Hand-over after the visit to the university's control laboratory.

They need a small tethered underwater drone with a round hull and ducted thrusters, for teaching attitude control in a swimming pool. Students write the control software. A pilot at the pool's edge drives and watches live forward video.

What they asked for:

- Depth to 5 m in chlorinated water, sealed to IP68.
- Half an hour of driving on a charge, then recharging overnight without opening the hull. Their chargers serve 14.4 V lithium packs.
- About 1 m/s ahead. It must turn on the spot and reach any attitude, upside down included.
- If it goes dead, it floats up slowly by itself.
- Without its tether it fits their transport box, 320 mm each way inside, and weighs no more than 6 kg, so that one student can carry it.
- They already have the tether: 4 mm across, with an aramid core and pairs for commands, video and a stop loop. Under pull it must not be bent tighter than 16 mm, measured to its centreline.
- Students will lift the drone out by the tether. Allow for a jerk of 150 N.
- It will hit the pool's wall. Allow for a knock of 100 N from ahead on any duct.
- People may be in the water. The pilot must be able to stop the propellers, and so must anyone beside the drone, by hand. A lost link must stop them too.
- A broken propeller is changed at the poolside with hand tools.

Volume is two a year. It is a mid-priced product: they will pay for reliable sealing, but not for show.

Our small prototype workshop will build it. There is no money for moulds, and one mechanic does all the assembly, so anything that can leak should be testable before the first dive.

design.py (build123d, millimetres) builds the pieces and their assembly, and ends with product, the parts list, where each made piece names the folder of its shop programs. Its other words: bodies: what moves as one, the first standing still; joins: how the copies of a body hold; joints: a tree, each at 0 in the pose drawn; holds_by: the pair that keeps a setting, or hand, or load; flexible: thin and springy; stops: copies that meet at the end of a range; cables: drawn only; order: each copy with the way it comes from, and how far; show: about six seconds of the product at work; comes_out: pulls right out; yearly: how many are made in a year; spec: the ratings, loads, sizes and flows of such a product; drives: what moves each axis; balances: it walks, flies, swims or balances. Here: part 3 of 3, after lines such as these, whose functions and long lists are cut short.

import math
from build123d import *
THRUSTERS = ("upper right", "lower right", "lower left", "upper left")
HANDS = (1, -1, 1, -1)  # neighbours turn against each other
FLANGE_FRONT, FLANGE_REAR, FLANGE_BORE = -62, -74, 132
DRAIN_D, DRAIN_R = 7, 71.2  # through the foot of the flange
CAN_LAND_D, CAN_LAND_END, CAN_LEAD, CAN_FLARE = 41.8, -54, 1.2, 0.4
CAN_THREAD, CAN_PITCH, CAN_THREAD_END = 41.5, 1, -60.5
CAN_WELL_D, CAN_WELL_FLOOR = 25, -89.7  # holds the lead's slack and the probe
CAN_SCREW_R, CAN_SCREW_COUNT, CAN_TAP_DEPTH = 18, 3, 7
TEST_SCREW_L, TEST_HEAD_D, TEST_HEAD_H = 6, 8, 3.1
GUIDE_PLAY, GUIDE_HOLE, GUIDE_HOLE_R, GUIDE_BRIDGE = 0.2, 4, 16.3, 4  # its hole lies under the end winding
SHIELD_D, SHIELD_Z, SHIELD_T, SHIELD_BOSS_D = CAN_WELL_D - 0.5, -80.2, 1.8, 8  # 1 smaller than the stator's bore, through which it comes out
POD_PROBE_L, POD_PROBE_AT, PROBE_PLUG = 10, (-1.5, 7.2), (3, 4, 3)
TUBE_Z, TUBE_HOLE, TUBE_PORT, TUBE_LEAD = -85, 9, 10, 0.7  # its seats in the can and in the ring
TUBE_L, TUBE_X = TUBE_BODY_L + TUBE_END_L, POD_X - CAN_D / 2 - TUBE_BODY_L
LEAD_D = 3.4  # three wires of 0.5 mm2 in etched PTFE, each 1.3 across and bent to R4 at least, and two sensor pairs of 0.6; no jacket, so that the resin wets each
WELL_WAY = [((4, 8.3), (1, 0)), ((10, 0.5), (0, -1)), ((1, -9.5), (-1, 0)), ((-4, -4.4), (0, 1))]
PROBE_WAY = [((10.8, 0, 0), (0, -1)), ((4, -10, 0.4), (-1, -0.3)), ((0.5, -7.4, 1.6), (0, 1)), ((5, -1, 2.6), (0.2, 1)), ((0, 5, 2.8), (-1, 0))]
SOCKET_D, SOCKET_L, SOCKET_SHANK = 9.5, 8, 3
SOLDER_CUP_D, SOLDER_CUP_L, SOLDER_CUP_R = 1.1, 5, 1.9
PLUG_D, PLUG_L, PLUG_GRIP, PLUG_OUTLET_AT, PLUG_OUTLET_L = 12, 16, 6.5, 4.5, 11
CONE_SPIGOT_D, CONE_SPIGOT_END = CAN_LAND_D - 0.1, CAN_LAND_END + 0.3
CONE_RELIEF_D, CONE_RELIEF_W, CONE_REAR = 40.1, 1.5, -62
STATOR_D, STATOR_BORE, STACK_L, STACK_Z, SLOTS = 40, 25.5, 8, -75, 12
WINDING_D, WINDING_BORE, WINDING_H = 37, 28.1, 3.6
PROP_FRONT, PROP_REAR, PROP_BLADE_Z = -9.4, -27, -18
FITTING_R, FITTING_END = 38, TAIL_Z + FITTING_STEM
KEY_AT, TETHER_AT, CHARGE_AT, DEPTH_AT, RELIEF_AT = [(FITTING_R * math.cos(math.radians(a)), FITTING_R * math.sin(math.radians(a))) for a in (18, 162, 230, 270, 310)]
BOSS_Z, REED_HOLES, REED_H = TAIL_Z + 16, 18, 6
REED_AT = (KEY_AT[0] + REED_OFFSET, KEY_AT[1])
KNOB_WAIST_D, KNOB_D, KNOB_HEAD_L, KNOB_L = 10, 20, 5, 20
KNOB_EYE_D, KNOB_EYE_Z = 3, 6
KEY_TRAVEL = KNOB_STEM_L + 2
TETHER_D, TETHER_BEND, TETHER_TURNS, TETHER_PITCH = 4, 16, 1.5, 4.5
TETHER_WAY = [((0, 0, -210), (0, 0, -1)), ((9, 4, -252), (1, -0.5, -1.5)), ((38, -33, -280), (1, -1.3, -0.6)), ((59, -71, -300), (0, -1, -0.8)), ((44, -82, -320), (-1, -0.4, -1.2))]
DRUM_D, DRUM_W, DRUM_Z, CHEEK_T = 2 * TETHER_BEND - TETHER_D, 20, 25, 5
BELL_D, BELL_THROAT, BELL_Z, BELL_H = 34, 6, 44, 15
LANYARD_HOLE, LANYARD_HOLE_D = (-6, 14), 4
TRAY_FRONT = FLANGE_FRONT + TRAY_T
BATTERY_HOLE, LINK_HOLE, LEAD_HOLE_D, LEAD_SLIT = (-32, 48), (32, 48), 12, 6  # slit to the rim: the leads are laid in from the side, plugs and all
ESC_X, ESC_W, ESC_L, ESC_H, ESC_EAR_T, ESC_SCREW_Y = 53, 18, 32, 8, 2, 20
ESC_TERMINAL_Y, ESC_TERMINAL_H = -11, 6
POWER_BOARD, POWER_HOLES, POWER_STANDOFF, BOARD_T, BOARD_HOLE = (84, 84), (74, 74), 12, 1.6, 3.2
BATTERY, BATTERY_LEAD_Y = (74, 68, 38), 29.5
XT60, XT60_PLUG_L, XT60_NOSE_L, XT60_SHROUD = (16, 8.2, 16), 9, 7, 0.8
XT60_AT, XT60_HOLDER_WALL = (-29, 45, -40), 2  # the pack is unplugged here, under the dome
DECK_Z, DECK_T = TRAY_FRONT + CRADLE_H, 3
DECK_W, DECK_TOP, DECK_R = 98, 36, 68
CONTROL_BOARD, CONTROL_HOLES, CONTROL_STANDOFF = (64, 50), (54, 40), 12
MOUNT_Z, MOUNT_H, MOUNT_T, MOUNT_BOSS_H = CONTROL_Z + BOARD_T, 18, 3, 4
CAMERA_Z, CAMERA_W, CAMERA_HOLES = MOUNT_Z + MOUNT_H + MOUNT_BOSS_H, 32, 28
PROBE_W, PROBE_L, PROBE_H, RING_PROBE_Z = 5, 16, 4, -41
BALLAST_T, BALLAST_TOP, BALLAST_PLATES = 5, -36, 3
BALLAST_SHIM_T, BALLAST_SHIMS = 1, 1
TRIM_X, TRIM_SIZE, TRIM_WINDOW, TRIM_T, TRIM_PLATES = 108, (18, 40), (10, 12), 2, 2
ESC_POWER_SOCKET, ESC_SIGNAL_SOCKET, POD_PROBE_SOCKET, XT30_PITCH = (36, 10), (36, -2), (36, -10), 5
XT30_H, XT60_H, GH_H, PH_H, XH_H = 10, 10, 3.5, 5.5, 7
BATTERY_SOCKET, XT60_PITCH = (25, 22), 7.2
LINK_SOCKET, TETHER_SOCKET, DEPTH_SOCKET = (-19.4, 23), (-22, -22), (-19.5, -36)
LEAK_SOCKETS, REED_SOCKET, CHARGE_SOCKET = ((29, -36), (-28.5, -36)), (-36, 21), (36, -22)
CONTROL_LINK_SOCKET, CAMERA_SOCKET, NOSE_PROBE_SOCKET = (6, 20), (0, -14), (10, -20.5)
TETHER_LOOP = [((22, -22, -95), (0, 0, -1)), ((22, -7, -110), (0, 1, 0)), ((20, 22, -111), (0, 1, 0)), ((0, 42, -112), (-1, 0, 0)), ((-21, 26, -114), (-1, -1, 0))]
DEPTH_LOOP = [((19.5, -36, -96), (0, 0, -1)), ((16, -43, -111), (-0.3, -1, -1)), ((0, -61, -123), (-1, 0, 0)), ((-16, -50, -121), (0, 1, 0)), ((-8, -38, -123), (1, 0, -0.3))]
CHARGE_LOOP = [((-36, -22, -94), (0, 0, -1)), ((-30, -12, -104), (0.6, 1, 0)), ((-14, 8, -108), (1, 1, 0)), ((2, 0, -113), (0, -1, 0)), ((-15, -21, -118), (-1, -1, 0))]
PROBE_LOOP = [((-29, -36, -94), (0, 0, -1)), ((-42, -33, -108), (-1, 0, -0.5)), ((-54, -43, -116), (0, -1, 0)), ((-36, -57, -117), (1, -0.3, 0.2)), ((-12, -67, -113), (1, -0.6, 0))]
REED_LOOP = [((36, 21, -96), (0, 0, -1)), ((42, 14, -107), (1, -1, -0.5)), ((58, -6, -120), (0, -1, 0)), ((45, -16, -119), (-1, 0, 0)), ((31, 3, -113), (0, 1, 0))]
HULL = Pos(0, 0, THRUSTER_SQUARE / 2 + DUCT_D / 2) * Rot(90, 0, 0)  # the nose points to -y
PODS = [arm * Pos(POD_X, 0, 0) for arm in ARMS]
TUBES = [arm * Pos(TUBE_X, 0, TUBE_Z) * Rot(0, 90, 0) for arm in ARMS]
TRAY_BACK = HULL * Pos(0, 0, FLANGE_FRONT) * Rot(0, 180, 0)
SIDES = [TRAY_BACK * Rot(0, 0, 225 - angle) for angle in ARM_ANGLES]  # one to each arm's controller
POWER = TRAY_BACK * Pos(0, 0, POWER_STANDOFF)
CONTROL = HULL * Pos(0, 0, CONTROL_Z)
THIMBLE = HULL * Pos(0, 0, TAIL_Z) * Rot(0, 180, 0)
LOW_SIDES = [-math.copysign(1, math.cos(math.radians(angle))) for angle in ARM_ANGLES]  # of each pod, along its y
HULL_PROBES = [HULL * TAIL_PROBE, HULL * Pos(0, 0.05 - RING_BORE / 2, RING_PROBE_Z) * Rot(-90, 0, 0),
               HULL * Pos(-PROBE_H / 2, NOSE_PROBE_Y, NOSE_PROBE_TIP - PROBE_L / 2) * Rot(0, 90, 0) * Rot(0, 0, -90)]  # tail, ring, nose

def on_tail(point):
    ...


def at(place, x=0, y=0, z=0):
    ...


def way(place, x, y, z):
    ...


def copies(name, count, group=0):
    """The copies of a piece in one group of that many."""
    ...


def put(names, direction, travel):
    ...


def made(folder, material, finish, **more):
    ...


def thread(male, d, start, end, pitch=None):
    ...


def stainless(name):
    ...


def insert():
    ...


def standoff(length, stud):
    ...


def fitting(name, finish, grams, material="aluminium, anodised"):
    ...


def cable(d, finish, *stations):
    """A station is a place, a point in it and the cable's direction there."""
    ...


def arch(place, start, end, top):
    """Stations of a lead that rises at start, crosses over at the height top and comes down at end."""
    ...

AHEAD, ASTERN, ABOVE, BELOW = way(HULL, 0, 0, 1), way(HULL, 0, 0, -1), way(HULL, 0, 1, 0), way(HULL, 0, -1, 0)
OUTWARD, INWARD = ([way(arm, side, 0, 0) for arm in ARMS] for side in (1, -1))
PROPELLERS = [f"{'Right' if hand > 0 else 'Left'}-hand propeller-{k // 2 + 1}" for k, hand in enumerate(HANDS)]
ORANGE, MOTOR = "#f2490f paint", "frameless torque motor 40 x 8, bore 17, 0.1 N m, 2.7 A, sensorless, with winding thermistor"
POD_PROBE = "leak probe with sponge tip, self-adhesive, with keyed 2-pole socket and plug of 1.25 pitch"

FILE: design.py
def thruster_joins(k):
    n = k + 1
    return [[f"Motor stator-{n}", f"Motor can-{n}", "glue"], [f"Motor rotor-{n}", f"Rotor hub-{n}", "glue"], [f"Lead guide-{n}", f"Motor can-{n}", "glue"],
            [f"Pod probe-{n}", f"Lead guard-{n}", "glue"],  # by its peel-off tape
            [f"Potting-{n}", f"Lead tube-{n}", "glue"], [f"Pod socket-{n}", f"Lead tube-{n}", "glue"], [f"Pod plug-{n}", f"Pod socket-{n}", "press"],
            *[[seal, f"Pod cone-{n}", "press"] for seal in copies("Lip seal", 2, k)], *[[ring, f"Shaft-{n}", "press"] for ring in copies("Bearing inner ring", 2, k)],
            *[[copy, f"Duct-{n}", "press"] for copy in copies("Grille insert", 2, k)],  # knurled and melted in
            *[[copy, f"Arm-{n}", "press"] for name in ("Duct insert", "Tail insert", "Trim insert") for copy in copies(name, 2, k)]]  # knurled and melted in


def moves(*legs):
    """A path from directions and distances."""
    return [[round(v * far, 3) for v in direction] for direction, far in legs]


def thruster_steps(k):
    n, out, inward = k + 1, OUTWARD[k], INWARD[k]
    front, rear = zip(copies("Bearing inner ring", 2, k), copies("Bearing outer ring", 2, k))
    inner_seal, outer_seal = copies("Lip seal", 2, k)
    return [
        {"group": f"arm {n}", "steps": [{"put": [f"Arm-{n}"]}, put(copies("Duct insert", 2, k), AHEAD, 12), put(copies("Tail insert", 2, k) + copies("Trim insert", 2, k), ASTERN, 12)]},
        put(f"@arm {n}", out, 20), put(copies("Arm washer", 2, k), out, 40), put(copies("Arm screw", 2, k), out, 70),  # its rear face is set flush with the ring's shoulder
        # The wires come out of the can and through the tube, stand out 10 to be soldered, and are drawn back as the socket goes in.
        {"group": f"tube {n}", "steps": [
            {"put": [f"Lead tube-{n}"]}, put(f"Port O-ring-{n}", inward, 8), put(f"Tube O-ring-{n}", out, 14), put(f"Pod socket-{n}", inward, 12), {"put": [f"Potting-{n}"], "in_place": "poured"}]},
        {"group": f"guard {n}", "steps": [{"put": [f"Lead guard-{n}"]}, put(f"Pod probe-{n}", ASTERN, 10), put(f"Probe plug-{n}", out, 10)]},
        {"group": f"spindle {n}", "steps": [{"put": [f"Shaft-{n}"]}, put(list(front), AHEAD, 45), put(f"Bearing spacer-{n}", ASTERN, 45), put(list(rear), ASTERN, 35)]},
        {"group": f"bulkhead {n}", "steps": [
            {"put": [f"Pod cone-{n}"]}, put(f"@spindle {n}", ASTERN, 65), put(f"Support ring-{n}", ASTERN, 28), put(f"Circlip-{n}", ASTERN, 28),
            put(f"Hub pin-{n}", out, 30), put(f"Rotor hub-{n}", ASTERN, 22), put(f"Hub washer-{n}", ASTERN, 10), put(f"Hub nut-{n}", ASTERN, 10), put(f"Motor rotor-{n}", ASTERN, 20),
            put(inner_seal, AHEAD, 42), put(f"Seal ring-{n}", AHEAD, 36), put(outer_seal, AHEAD, 36), put(f"Pod O-ring-{n}", ASTERN, 28)]},
        {"group": f"pod {n}", "steps": [
            {"put": [f"Motor can-{n}"]}, put(f"Lead guide-{n}", AHEAD, 45), put([f"Motor stator-{n}", f"Motor windings-{n}"], AHEAD, 35), put(f"@tube {n}", inward, 20),
            put(f"@guard {n}", AHEAD, 45), put(f"Guard screw-{n}", AHEAD, 42), put(f"@bulkhead {n}", AHEAD, 38),
            put(f"Drive pin-{n}", out, 14)]},
        put(f"@pod {n}", out, 105), put(copies("Can screw", CAN_SCREW_COUNT, k), ASTERN, 14),
        # In its place the pod must hold 0.5 bar of vacuum for 15 minutes, on an M4 nipple in its test port; then the port is shut, and its screw tried under a vacuum cup.
        {"group": f"test screw {n}", "steps": [{"put": [f"Test screw-{n}"]}, put(f"Test O-ring-{n}", AHEAD, 8)]}, put(f"@test screw {n}", ASTERN, 14),
        {"group": f"duct {n}", "steps": [{"put": [f"Duct-{n}"]}, put(copies("Grille insert", 2, k), AHEAD, 8)]},
        put(f"@duct {n}", AHEAD, 55), put(copies("Duct screw", 2, k), AHEAD, 60),
        # The duct's rear grille can't pass the propeller, which therefore follows it.
        put(PROPELLERS[k], AHEAD, 28), put(f"Propeller washer-{n}", AHEAD, 10), put(f"Propeller nut-{n}", AHEAD, 10),
        put(f"Front grille-{n}", AHEAD, 12), put(copies("Grille screw", 2, k), AHEAD, 14)]


def pod_cables(k):
    """The motor's wires go through the guide and three quarters round the well, which leaves 30 of slack to draw the tube out; the probe's pair is long enough to lift the guard out of the can."""
    pod, low, floor, top = PODS[k], LOW_SIDES[k], CAN_WELL_FLOOR + LEAD_D / 2 + 0.3, SHIELD_Z - PROBE_H / 2
    mouth = (TUBES[k], (0, 0, TUBE_L), (0, 0, -1))
    lead = [((0, GUIDE_HOLE_R, STACK_Z - WINDING_H), (0, 0, -1)), ((0, GUIDE_HOLE_R, floor + 4), (0, 0, -1)), ((0, GUIDE_HOLE_R - 4, floor), (0, -1, 0)),
            *[((x, y, floor), (*direction, 0)) for (x, y), direction in WELL_WAY]]
    pair = [((POD_PROBE_AT[0] + POD_PROBE_L / 2 + PROBE_PLUG[0], low * POD_PROBE_AT[1], top), (1, -low, 0)),
            *[((x, low * y, top - drop), (dx, low * dy, 0)) for (x, y, drop), (dx, dy) in PROBE_WAY]]
    return [cable(LEAD_D, "blue plastic", *[(pod, *station) for station in lead], mouth, (TUBES[k], (0, 0, SOCKET_SHANK + SOLDER_CUP_L), (0, 0, -1))),
            cable(1, "yellow plastic", *[(pod, *station) for station in pair], mouth)]

def thruster_cables(k):
    side = SIDES[k]
    level, board = FLANGE_FRONT - TUBE_Z, POWER_STANDOFF + BOARD_T
    (power_x, power_y), (signal_x, signal_y) = ESC_POWER_SOCKET, ESC_SIGNAL_SOCKET
    outlet, top = (TUBE_X - SOCKET_L + PLUG_GRIP - PLUG_L + PLUG_OUTLET_AT) / math.sqrt(2), level + PLUG_OUTLET_L
    return [
        cable(LEAD_D, "blue plastic", *arch(side, (outlet + 1, -outlet, top), (ESC_X, ESC_TERMINAL_Y, ESC_H + ESC_TERMINAL_H), top + 17)),
        cable(1.6, "yellow plastic", *arch(side, (outlet - 2, -outlet, top), (*POD_PROBE_SOCKET, board + GH_H), top + 17)),
        *[cable(2.2, colour, *arch(side, (ESC_X, y, ESC_H), (power_x, y, board + XT30_H), board + XT30_H + 9))
          for colour, y in (("black plastic", power_y - XT30_PITCH / 2), ("red plastic", power_y + XT30_PITCH / 2))],
        cable(1.6, "white plastic", *arch(side, (ESC_X, signal_y, ESC_H), (signal_x, signal_y, board + GH_H), board + GH_H + 9))]


def tail_cable(d, finish, socket, height, loop, point, z, beyond=()):
    """From its socket on the power board to a fitting in the tail, round a loop that lets the shell come off far enough to unplug it."""
    return cable(d, finish, (POWER, (*socket, BOARD_T + height), (0, 0, 1)), *[(HULL, *station) for station in (*loop, ((*point, z), (0, 0, -1)))], *beyond)


def tether_outside():
    """From the penetrator in a slack loop to the clamp, round the drum, and out through the bell."""
    turns = [n / 4 for n in range(round(4 * TETHER_TURNS), -1, -1)]
    wrap = [(THIMBLE, (TETHER_PITCH * t, TETHER_BEND * (1 - math.cos(a)), DRUM_Z - TETHER_BEND * math.sin(a)), (-TETHER_PITCH / (math.tau * TETHER_BEND), -math.sin(a), math.cos(a)))
            for t in turns for a in [math.tau * t]]
    loop = arch(THIMBLE, (-TETHER_AT[0], TETHER_AT[1], 15), wrap[0][1], BELL_Z + BELL_H - 4)
    return [*loop[:-1], *wrap, (THIMBLE, (0, 0, BELL_Z), (0, 0, 1)), *[(HULL, *station) for station in TETHER_WAY]]


def battery_cables(finish, side):
    """The pack's own lead to its plug, and the extension from the socket to the power board."""
    x, y, z = XT60_AT[0] + side * XT60_PITCH / 2, XT60_AT[1], XT60_AT[2]
    hole = (BATTERY_HOLE[0] + side * 2, BATTERY_HOLE[1])
    pole = (BATTERY_SOCKET[0], BATTERY_SOCKET[1] - side * XT60_PITCH / 2, POWER_STANDOFF + BOARD_T + XT60_H)
    front, lead_y = z + XT60[2] + XT60_PLUG_L, BATTERY_LEAD_Y - side * 1.8
    return [cable(3.2, finish, *arch(HULL, (x, y, front), (-DECK_W / 2 - 4, lead_y, front), front + 14 + 2.5 * side), (HULL, (-BATTERY[0] / 2, lead_y, TRAY_FRONT + 30), (1, 0, 0))),
            cable(3.2, finish, (HULL, (x, y, z), (0, 0, -1)), *arch(TRAY_BACK, (-hole[0], hole[1], 0), pole, pole[2] + 14 + 2 * side))]


def thrust(turns):
    return {name: 360 * n * hand for name, n, hand in zip(THRUSTERS, turns, HANDS)}


product = {
    "name": "Spherical underwater drone with ducted thrusters",
    "yearly": 2,
    "pieces": {
        "Centre ring": made("centre_ring", "aluminium 6061-T6", ORANGE),
        "Nose dome": made("nose_dome", "PA12", ORANGE),
        "Tail shell": made("tail_shell", "PA12", ORANGE),
        "Window": made("window", "acrylic", "#0b0d14 plastic"),  # lightly smoked: the camera sees through it, and from outside it looks black
        "Bezel": made("bezel", "PA12", "black plastic"),
        "Arm": made("arm", "PA12", ORANGE),
        "Duct": made("duct", "PA12", ORANGE),
        "Front grille": made("front_grille", "PA12", "black plastic"),
        "Lead tube": made("lead_tube", "aluminium 6061-T6", "anodised aluminium"),
        "Motor can": made("motor_can", "aluminium 6061-T6", "polished aluminium", threads=[thread(False, CAN_THREAD, [0, 0, CAN_LAND_END], [0, 0, CAN_THREAD_END], CAN_PITCH)]),
        "Pod cone": made("pod_cone", "aluminium 6061-T6", "black anodised", threads=[thread(True, CAN_THREAD, [0, 0, CONE_SPIGOT_END - CONE_RELIEF_W], [0, 0, CAN_THREAD_END], CAN_PITCH)]),
        "Lead guide": made("lead_guide", "PA12", "grey plastic"),
        "Lead guard": made("lead_guard", "PA12", "grey plastic"),
        "Shaft": made("shaft", "stainless steel 316", "stainless steel"),
        "Rotor hub": made("rotor_hub", "aluminium 6061-T6", "aluminium"),
        "Bearing spacer": made("bearing_spacer", "aluminium 6061-T6", "aluminium"),
        "Right-hand propeller": made("right_hand_propeller", "PA12", "black plastic"),
        "Left-hand propeller": made("left_hand_propeller", "PA12", "black plastic"),
        "Tray": made("tray", "aluminium 5052-H32", "aluminium"),
        "Deck": made("deck", "aluminium 5052-H32", "aluminium"),
        "Battery cradle": made("battery_cradle", "PA12", "grey plastic"),
        "Battery pad": made("battery_pad", "foam", "black foam"),
        "Camera mount": made("camera_mount", "PA12", "grey plastic"),
        "Ballast plate": made("ballast_plate", "stainless steel 316", "stainless steel"),
        "Ballast shim": made("ballast_shim", "stainless steel 316", "stainless steel"),
        "Trim plate": made("trim_plate", "stainless steel 316", "stainless steel"),
        "Power board": made("power_board", "FR4", "green"),
        "Control board": made("control_board", "FR4", "green"),
        "Magnet key": made("magnet_key", "aluminium 6061-T6", "red anodised"),
        "Tether thimble": made("tether_thimble", "PA12", "black plastic"),
        "Tether clamp": made("tether_clamp", "PA12", "black plastic"),
        "Motor stator": {"bought": MOTOR, "material": "laminated silicon steel", "finish": "steel", "grams": 29.5},
        "Motor windings": {"bought": MOTOR, "material": "copper, potted", "finish": "copper", "grams": 30},
        "Motor rotor": {"bought": MOTOR, "material": "steel ring with neodymium magnets", "finish": "nickel", "grams": 22.4},
        "Motor controller": {"bought": "reversible sensorless brushless speed controller 20 A, 7 to 26 V, with settable phase current limit, stall cut-out and motor thermistor input, "
                                       "in aluminium case, push-in motor terminals, XT30 and 3-pole JST GH plugs", "material": "aluminium", "finish": "blue anodised", "grams": 15},
        "Battery": {"bought": "lithium-ion battery pack 4S2P, 14.4 V 6 Ah, with 40 A protection board, balancer, and thermistor that stops charge and discharge", "material": "lithium-ion cells", "finish": "blue plastic", "grams": 400},
        "Battery plug": {"bought": "XT60 female plug, 30 A", "material": "PA6 and brass", "finish": "yellow plastic", "grams": 3.5},
        "Battery socket": {"bought": "XT60 male plug, 30 A, on an extension lead", "material": "PA6 and brass", "finish": "yellow plastic", "grams": 3.5},
        "Pod socket": {"bought": "keyed round motor socket 9.5 mm, closed solder cups, 7 poles of 8 A", "material": "PBT and brass", "finish": "black plastic", "grams": 2},
        "Pod plug": {"bought": "keyed round motor plug 9.5 mm, angled, push-on, with lead, 7 poles of 8 A", "material": "PBT and brass", "finish": "black plastic", "grams": 3},
        "Potting": {"bought": "marine epoxy potting resin", "material": "epoxy resin", "finish": "black plastic", "grams": 0.5},
        "Camera": {"bought": "board camera 32 x 32, M12 lens, composite video, 5 V 0.6 W", "material": "FR4 and plastic", "finish": "black plastic", "grams": 14},
        "Leak probe": {"bought": "leak probe with sponge tip, self-adhesive, 2-pole JST GH plug", "material": "FR4 and sponge", "finish": "yellow plastic", "grams": 1},
        "Pod probe": {"bought": POD_PROBE, "material": "FR4 and sponge", "finish": "yellow plastic", "grams": 0.5},
        "Probe plug": {"bought": POD_PROBE, "material": "PA6 and brass", "finish": "white plastic", "grams": 0.1},
        "Test screw": {**stainless(f"sealing screw M4 x {TEST_SCREW_L}, pan head with O-ring groove, hexagon socket 2.5"), "grams": 1.5, "threads": [thread(True, 4, [0, 0, 0], [0, 0, -TEST_SCREW_L])]},
        "Reed switch": {"bought": "flange-mount reed sensor, normally open, 0.5 A", "material": "PBT", "finish": "black plastic", "grams": 3},
        "Tether penetrator": fitting("potted cable penetrator M10 for 4 mm cable, IP68, 30 bar", "red anodised", 10),
        "Relief valve": fitting("enclosure pressure relief valve M10, opens by itself at 0.3 bar inside, with hand vent and vacuum test port, IP68, 30 bar outside", "black anodised", 14),
        "Depth sensor": fitting("bulkhead pressure sensor M10, 0 to 4 bar, I2C, 3.3 V", "stainless steel", 19, "stainless steel 316"),
        "Charging socket": fitting("bulkhead socket M10, 2 poles, 3 A, with sealing cap, IP68", "black anodised", 14),
        **{name: {"bought": "round edge grommet, split, for a 12 mm hole in 4 mm sheet, EPDM", "material": "rubber", "finish": "black rubber", "grams": 0.4} for name in ("Battery grommet", "Link grommet")},
        "Lip seal": {"bought": "pressure rotary shaft seal 6 x 16 x 6, type BABSL, nbr, with dust lip and stainless spring, 5 bar at 3000 rpm", "material": "rubber", "finish": "black rubber", "grams": 2.5},
        "Seal ring": {"bought": "shim ring 10 x 16 x 1, stainless, DIN 988", "material": "stainless steel 316", "finish": "stainless steel", "grams": 1},
        "Circlip": {"bought": "bore circlip DIN 472 15 x 1, groove 15.7 x 1.1", "material": "spring steel", "finish": "blackened spring steel", "grams": 0.6, "flexible": True},
        "Support ring": {"bought": "shim ring 11 x 15 x 0.5, steel", "material": "steel", "finish": "steel", "grams": 0.3},
        **{name: {"bought": "BEARING 696", "material": "stainless steel 420"} for name in ("Bearing inner ring", "Bearing outer ring")},
        "Hull O-ring": {"bought": "ORING 150x3"},
        "Window O-ring": {"bought": "ORING 39x1.5"},
        "Pod O-ring": {"bought": "ORING 39x1.5"},
        "Tube O-ring": {"bought": "ORING 6.5x1.5"},
        "Port O-ring": {"bought": "ORING 7.5x1.5"},
        "Test O-ring": {"bought": "ORING 4.5x1"},
        "Fitting O-ring": {"bought": "ORING 11.2x1.5"},
        "Key O-ring": {"bought": "ORING 8.5x2"},
        "Key magnet": {"bought": "MAGNET 5x4"},
        "Power standoff": standoff(POWER_STANDOFF, True),
        "Control standoff": standoff(CONTROL_STANDOFF, False),
        **{name: insert() for name in ("Dome insert", "Tail insert", "Duct insert", "Trim insert", "Thimble insert", "Clamp insert")},
        "Bezel insert": {"bought": "INSERT M3x5"},
        "Grille insert": {"bought": "INSERT M3x5"},
        # Screws without a lock nut go in with a threadlocker that suits plastics; those that bear on nylon are tightened to 0.5 N m (M4) or 0.15 (M3), the propeller and hub nuts to 0.5.
        "Dome screw": stainless("ISO4762 M4x30"),
        "Tail screw": stainless("ISO4762 M4x12"),
        "Arm screw": stainless("ISO4762 M4x20"),
        "Duct screw": stainless("ISO4762 M4x30"),
        "Thimble screw": stainless("ISO4762 M4x12"),
        "Trim screw": stainless("ISO4762 M4x16"),
        "Clamp screw": stainless("ISO4762 M4x16"),
        "Can screw": stainless("ISO10642 M3x10"),
        "Bezel screw": {**stainless("ISO7380 M3x8"), "finish": "blackened steel"},  # black-oxidised stainless
        "Guard screw": stainless("ISO10642 M3x8"),
        "Grille screw": stainless("ISO10642 M3x8"),  # with a nylon patch in place of threadlocker, and renewed with the propeller
        **{name: stainless("ISO2338 2x12") for name in ("Drive pin", "Hub pin")},
        **{name: stainless("ISO7089 M4") for name in ("Propeller washer", "Hub washer", "Arm washer", "Tail washer", "Thimble washer", "Clamp washer")},
        **{name: stainless("ISO10511 M4") for name in ("Propeller nut", "Hub nut")},
        "Fitting nut": stainless("ISO4035 M10"),
        "Ballast screw": stainless("ISO4762 M5x30"),
        "Ballast nut": stainless("CLINCH M5"),
        "Tray screw": stainless("ISO4762 M3x10"),
        "Controller screw": stainless("ISO4762 M3x6"),
        "Power board screw": stainless("ISO4762 M3x6"),
        "Deck screw": stainless("ISO4762 M3x50"),
        "Standoff screw": stainless("ISO10642 M3x8"),
        "Mount screw": stainless("ISO4762 M3x25"),
        "Camera screw": stainless("TAPPING 2.2x6.5"),
        "Reed screw": stainless("TAPPING 2.9x9.5"),
    },
    "bodies": {
        "hull": ["Centre ring-1"],
        **{f"{name} rotor": [f"{piece}-{k + 1}" for piece in ("Shaft", "Rotor hub", "Hub pin", "Hub washer", "Hub nut", "Motor rotor", "Drive pin", "Propeller washer", "Propeller nut")]
           + copies("Bearing inner ring", 2, k) + [PROPELLERS[k]] for k, name in enumerate(THRUSTERS)},
        "key": ["Magnet key-1", "Key magnet-1", "Key O-ring-1"],
    },
    "joins": [
        *[join for k in range(4) for join in thruster_joins(k)],
        *[[copy, "Nose dome-1", "press"] for copy in copies("Dome insert", 4) + copies("Bezel insert", 4)],  # knurled and melted in
        *[[copy, "Tail shell-1", "press"] for copy in copies("Thimble insert", 4)],  # knurled and melted in
        *[[copy, "Tether thimble-1", "press"] for copy in copies("Clamp insert", 2)],  # knurled and melted in
        *[[copy, "Deck-1", "press"] for copy in copies("Ballast nut", 2)], *[[copy, carrier, "glue"] for copy, carrier in zip(copies("Leak probe", 3), ("Tail shell-1", "Centre ring-1", "Camera mount-1"))],
        ["Key magnet-1", "Magnet key-1", "glue"], ["Battery pad-1", "Deck-1", "glue"], ["Battery socket-1", "Battery cradle-1", "glue"], ["Battery plug-1", "Battery socket-1", "press"],
    ],
    "joints": [*[{"name": name, "type": "hinge", "on": "hull", "moves": f"{name} rotor", "at": at(pod, z=PROP_BLADE_Z), "axis": AHEAD} for name, pod in zip(THRUSTERS, PODS)],
               {"name": "key", "type": "slide", "on": "hull", "moves": "key", "at": at(on_tail(KEY_AT)), "axis": ASTERN, "range": [0, KEY_TRAVEL], "comes_out": True, "holds_by": ["Key O-ring-1", "Tail shell-1"]}],
    "stops": [{"joint": "key", "at": 0, "between": ["Magnet key-1", "Tail shell-1"]}],
    # Direct drive. At 14.4 V a propeller of 63 x 56 turns at 2570 rpm, takes 0.085 N m and its two seals 0.015, and pushes with 7.6 N without grilles; a full pack gives bursts of 3000 rpm and 10 N.
    "drives": [{"joint": name, "by": [f"Motor stator-{k + 1}", f"Motor rotor-{k + 1}"], "rated": 0.1, "peak": 0.28, "speed": 18000, "brake": False} for k, name in enumerate(THRUSTERS)],
    "balances": True,  # it swims; it has no feet, and ashore is laid down
    # Rails
    #   Battery, 14.4 V (16.8 full), 30 A peak: pack, XT60 under the dome, extension, XT60, 30 A fuse, relay, shunt, then an 8 A fuse and an XT30 for each thruster.
    #   Charging, 2 A: from the tail's socket through a 3 A fuse and a diode. The pack's thermistor stops it, and the relief valve lets any gas out.
    #   Keyed battery, 0.4 A: from the main fuse by a slow 1 A fuse, then a MOSFET that the reed switch holds on. It feeds the 5 V converter, and by the stop loop the relay's coil.
    #   Precharge, 1.5 A for a moment: from that fuse by a MOSFET and 11 ohms, round the relay, which closes 0.16 s later on 1.3 V and about 16 A.
    #   5 V, 1 A: converter on the power board, to the control board and the camera. 3.3 V, 0.1 A: a regulator on each board, for logic and sensors.
    # Loads
    #   Each motor, 2.7 A rated and 7.5 A peak: its 20 A controller, by the blue leads (0.5 mm2 a phase) and the pod's plug. No brakes or encoders.
    #   Each controller is set to 7.5 A, and cuts out after 0.5 s of stall, or at 110 C on the winding's thermistor, whose pair runs in the blue leads.
    #   Each controller: power by a red and a black wire from its XT30, pulses by the white pair from a timer output of the control board. Its plug has three poles, a probe's two.
    #   Seven leak probes, each on an input of its own, by the yellow pairs: tail, ring and pods on the power board's I2C port, the nose's on the control board.
    #   A wet pod stops its own thruster and is named to the pilot; a wet hull sends the craft to the surface, and stops it there.
    #   Depth sensor (I2C) and tether (RS-485, video and stop pairs round an aramid core): sockets on the power board, passed on by the grey 15-core link. A TVS array guards the RS-485 driver.
    #   Camera: 5 V and video by its three-core lead from the control board.
    # Stops. Each clears a latch, which drops the relay and, should that be welded, also gates off the four pulse trains. Only a new start command from the pilot sets it again.
    #   The magnet key, pulled out. The pilot's stop button, which opens the tether's stop loop and so the coil's own circuit, as a cut tether does.
    #   The control board, on a lost link or a flat battery. It holds the latch by pulses to a watchdog on the power board, so a hung program lets go in 0.1 s.
    #   It also stops on crushed stop cores (it misses the drop over the 27 ohms beside the pilot's button), and won't start while the motors' rail is live with the relay off.
    "cables": [
        *[lead for k in range(4) for lead in pod_cables(k) + thruster_cables(k)],
        *battery_cables("red plastic", -1), *battery_cables("black plastic", 1),
        cable(4, "grey plastic", *arch(TRAY_BACK, (*LINK_SOCKET, POWER_STANDOFF + BOARD_T + GH_H), (-LINK_HOLE[0], LINK_HOLE[1], 0), POWER_STANDOFF + BOARD_T + GH_H + 14),
              *arch(HULL, (*LINK_HOLE, DECK_Z), (*CONTROL_LINK_SOCKET, MOUNT_Z + GH_H), MOUNT_Z + GH_H + 19)),
        tail_cable(TETHER_D, "black rubber", TETHER_SOCKET, GH_H, TETHER_LOOP, TETHER_AT, FITTING_END, tether_outside()),
        tail_cable(2, "white plastic", DEPTH_SOCKET, GH_H, DEPTH_LOOP, DEPTH_AT, FITTING_END),
        tail_cable(2.6, "red plastic", CHARGE_SOCKET, XH_H, CHARGE_LOOP, CHARGE_AT, FITTING_END),
        tail_cable(2, "black plastic", REED_SOCKET, PH_H, REED_LOOP, REED_AT, BOSS_Z + REED_H),
        cable(1.6, "yellow plastic", (POWER, (*LEAK_SOCKETS[0], BOARD_T + GH_H), (0, 0, 1)), *[(HULL, *station) for station in PROBE_LOOP], (HULL_PROBES[0], (0, -PROBE_L / 2, PROBE_H / 2), (0, 1, 0))),
        cable(1.6, "yellow plastic", (HULL_PROBES[1], (0, PROBE_L / 2, PROBE_H / 2), (0, 1, 0)), (HULL, (0, 1 - DRAIN_R, FLANGE_REAR), (0, 0, -1)), (HULL, (12, -57, FLANGE_REAR - 19), (0.8, 1, -0.3)),
              (POWER, (*LEAK_SOCKETS[1], BOARD_T + GH_H), (0, 0, -1))),  # through the drain
        cable(1.6, "yellow plastic", (HULL_PROBES[2], (0, PROBE_L / 2, PROBE_H / 2), (0, 1, 0)), (CONTROL, (*NOSE_PROBE_SOCKET, BOARD_T + GH_H), (0, 0, -1))),
        {"d": 2, "finish": "red plastic", "through": [["key", at(on_tail(KEY_AT), 0, KNOB_WAIST_D / 2, KNOB_EYE_Z), BELOW], ["hull", at(THIMBLE, -38, -14, 34), way(THIMBLE, 0.3, -0.3, 1)],
                                                      ["hull", at(THIMBLE, -26, -10, 40), way(THIMBLE, 0.3, 0.3, -1)], ["hull", at(THIMBLE, -DRUM_W / 2 - CHEEK_T, *LANYARD_HOLE), way(THIMBLE, 1, 0, 0)]]},  # the key's lanyard
        cable(1.6, "white plastic", (HULL, (0, 0, CAMERA_Z - 4), (0, 0, -1)), (CONTROL, (*CAMERA_SOCKET, BOARD_T + GH_H), (0, 0, -1))),
    ],
    "order": [
        {"put": ["Centre ring-1"]},
        put("Hull O-ring-1", AHEAD, 12), put("Hull O-ring-2", ASTERN, 12),
        *[step for k in range(4) for step in thruster_steps(k)],
        {"group": "tray", "steps": [
            {"put": ["Tray-1"]}, put(["Battery grommet-1", "Link grommet-1"], AHEAD, 8), put(copies("Motor controller", 4), ASTERN, 10), put(copies("Controller screw", 8), ASTERN, 14),
            put(copies("Power standoff", 4), ASTERN, 14), put("Power board-1", ASTERN, 10), put(copies("Power board screw", 4), ASTERN, 30)]},
        put("@tray", AHEAD, 80), put(copies("Tray screw", 4), AHEAD, 45), {"put": ["Leak probe-2"], "path": moves((ABOVE, 8), (AHEAD, 25))},
        *[{"put": [f"Pod plug-{k + 1}"], "path": moves((inward, 7), (ASTERN, 35))} for k, inward in enumerate(INWARD)],
        put("Battery cradle-1", AHEAD, 35), {"put": ["Battery socket-1"], "path": moves((ABOVE, 10), (AHEAD, 30))}, put("Battery-1", AHEAD, 45),
        {"group": "deck", "steps": [
            {"put": ["Deck-1"]}, put(copies("Ballast nut", 2), ASTERN, 8), put("Battery pad-1", ASTERN, 8), put(copies("Control standoff", 4), AHEAD, 10), put(copies("Standoff screw", 4), ASTERN, 12)]},
        put("@deck", AHEAD, 30), put(copies("Deck screw", 4), AHEAD, 55),
        *[put(copy, AHEAD, 20) for copy in copies("Ballast plate", BALLAST_PLATES) + copies("Ballast shim", BALLAST_SHIMS)], put(copies("Ballast screw", 2), AHEAD, 40),
        put("Control board-1", AHEAD, 20), put("Camera mount-1", AHEAD, 20), put(copies("Mount screw", 4), AHEAD, 40),
        put("Camera-1", AHEAD, 12), put(copies("Camera screw", 4), AHEAD, 25), put("Leak probe-3", AHEAD, 25), put("Battery plug-1", AHEAD, 25),
        {"group": "window", "steps": [{"put": ["Window-1"]}, put("Window O-ring-1", ASTERN, 8)]},
        {"group": "dome", "steps": [
            {"put": ["Nose dome-1"]}, put(copies("Dome insert", 4), ASTERN, 12), put(copies("Bezel insert", 4), AHEAD, 12),
            put("@window", AHEAD, 10), put("Bezel-1", AHEAD, 10), put(copies("Bezel screw", 4), AHEAD, 22)]},
        put("@dome", AHEAD, 100), put(copies("Dome screw", 4), ASTERN, 75),
        {"group": "key", "steps": [{"put": ["Magnet key-1"]}, put("Key magnet-1", AHEAD, 8), put("Key O-ring-1", AHEAD, 15)]},
        {"group": "thimble", "steps": [{"put": ["Tether thimble-1"]}, put(copies("Clamp insert", 2), ABOVE, 12)]},
        {"group": "tail", "steps": [
            {"put": ["Tail shell-1"]}, put(copies("Thimble insert", 4), ASTERN, 15),
            put(copies("Fitting O-ring", 4), ASTERN, 5), put(["Tether penetrator-1", "Relief valve-1", "Depth sensor-1", "Charging socket-1"], ASTERN, 18), put(copies("Fitting nut", 4), AHEAD, 48),
            put("Reed switch-1", AHEAD, 40), put(copies("Reed screw", 2), AHEAD, 45), put("Leak probe-1", AHEAD, 50),
            put("@thimble", ASTERN, 25), put(copies("Thimble washer", 4), ASTERN, 60), put(copies("Thimble screw", 4), ASTERN, 70),
            put("Tether clamp-1", ABOVE, 12), put(copies("Clamp washer", 2), ABOVE, 5), put(copies("Clamp screw", 2), ABOVE, 24)]},
        put("@tail", ASTERN, 35), put(copies("Tail washer", 8), ASTERN, 50), put(copies("Tail screw", 8), ASTERN, 60),
        *[put(copy, ASTERN, 20) for copy in copies("Trim plate", 2 * TRIM_PLATES)], put(copies("Trim screw", 4), ASTERN, 40), put("@key", ASTERN, 16),
    ],
    "show": [
        {"move": thrust((3, 3, 3, 3)), "seconds": 1.5, "steady": True},  # ahead
        {"move": thrust((5, 5, 1, 1)), "seconds": 1.2},  # yaw: the right pair against the left
        {"move": thrust((7, 3, -1, 3)), "seconds": 1.2},  # dive: the upper pair against the lower
        {"move": thrust((9, 1, 1, 1)), "seconds": 1.2},  # roll: one diagonal against the other
        {"move": thrust((7, -1, -1, -1)), "seconds": 1.2},  # astern
        {"move": {"key": KEY_TRAVEL}, "seconds": 0.5},  # the key is pulled: power off
    ],
    "spec": {
        "grams": 5010,  # an estimate, with wiring, board parts and paint: one percent under the 5.07 litres of water that it displaces
        "volts": 14.4, "watts": 160, "ip": 68, "run_hours": 0.5,  # to a depth of 5 m
        "loads": [{"on": "Tether thimble-1", "newtons": 150, "way": ASTERN},  # lifted out of the pool by its tether, with a jerk of three times its weight
                  {"in": "Nose dome-1", "bar": 0.3},  # where the relief valve opens
                  {"on": "Duct-1", "newtons": 100, "way": ASTERN},  # a knock against the pool's wall
                  {"on": PROPELLERS[0], "newtons": 18, "way": AHEAD}],  # nearly twice the peak thrust of 10 N
    },
}
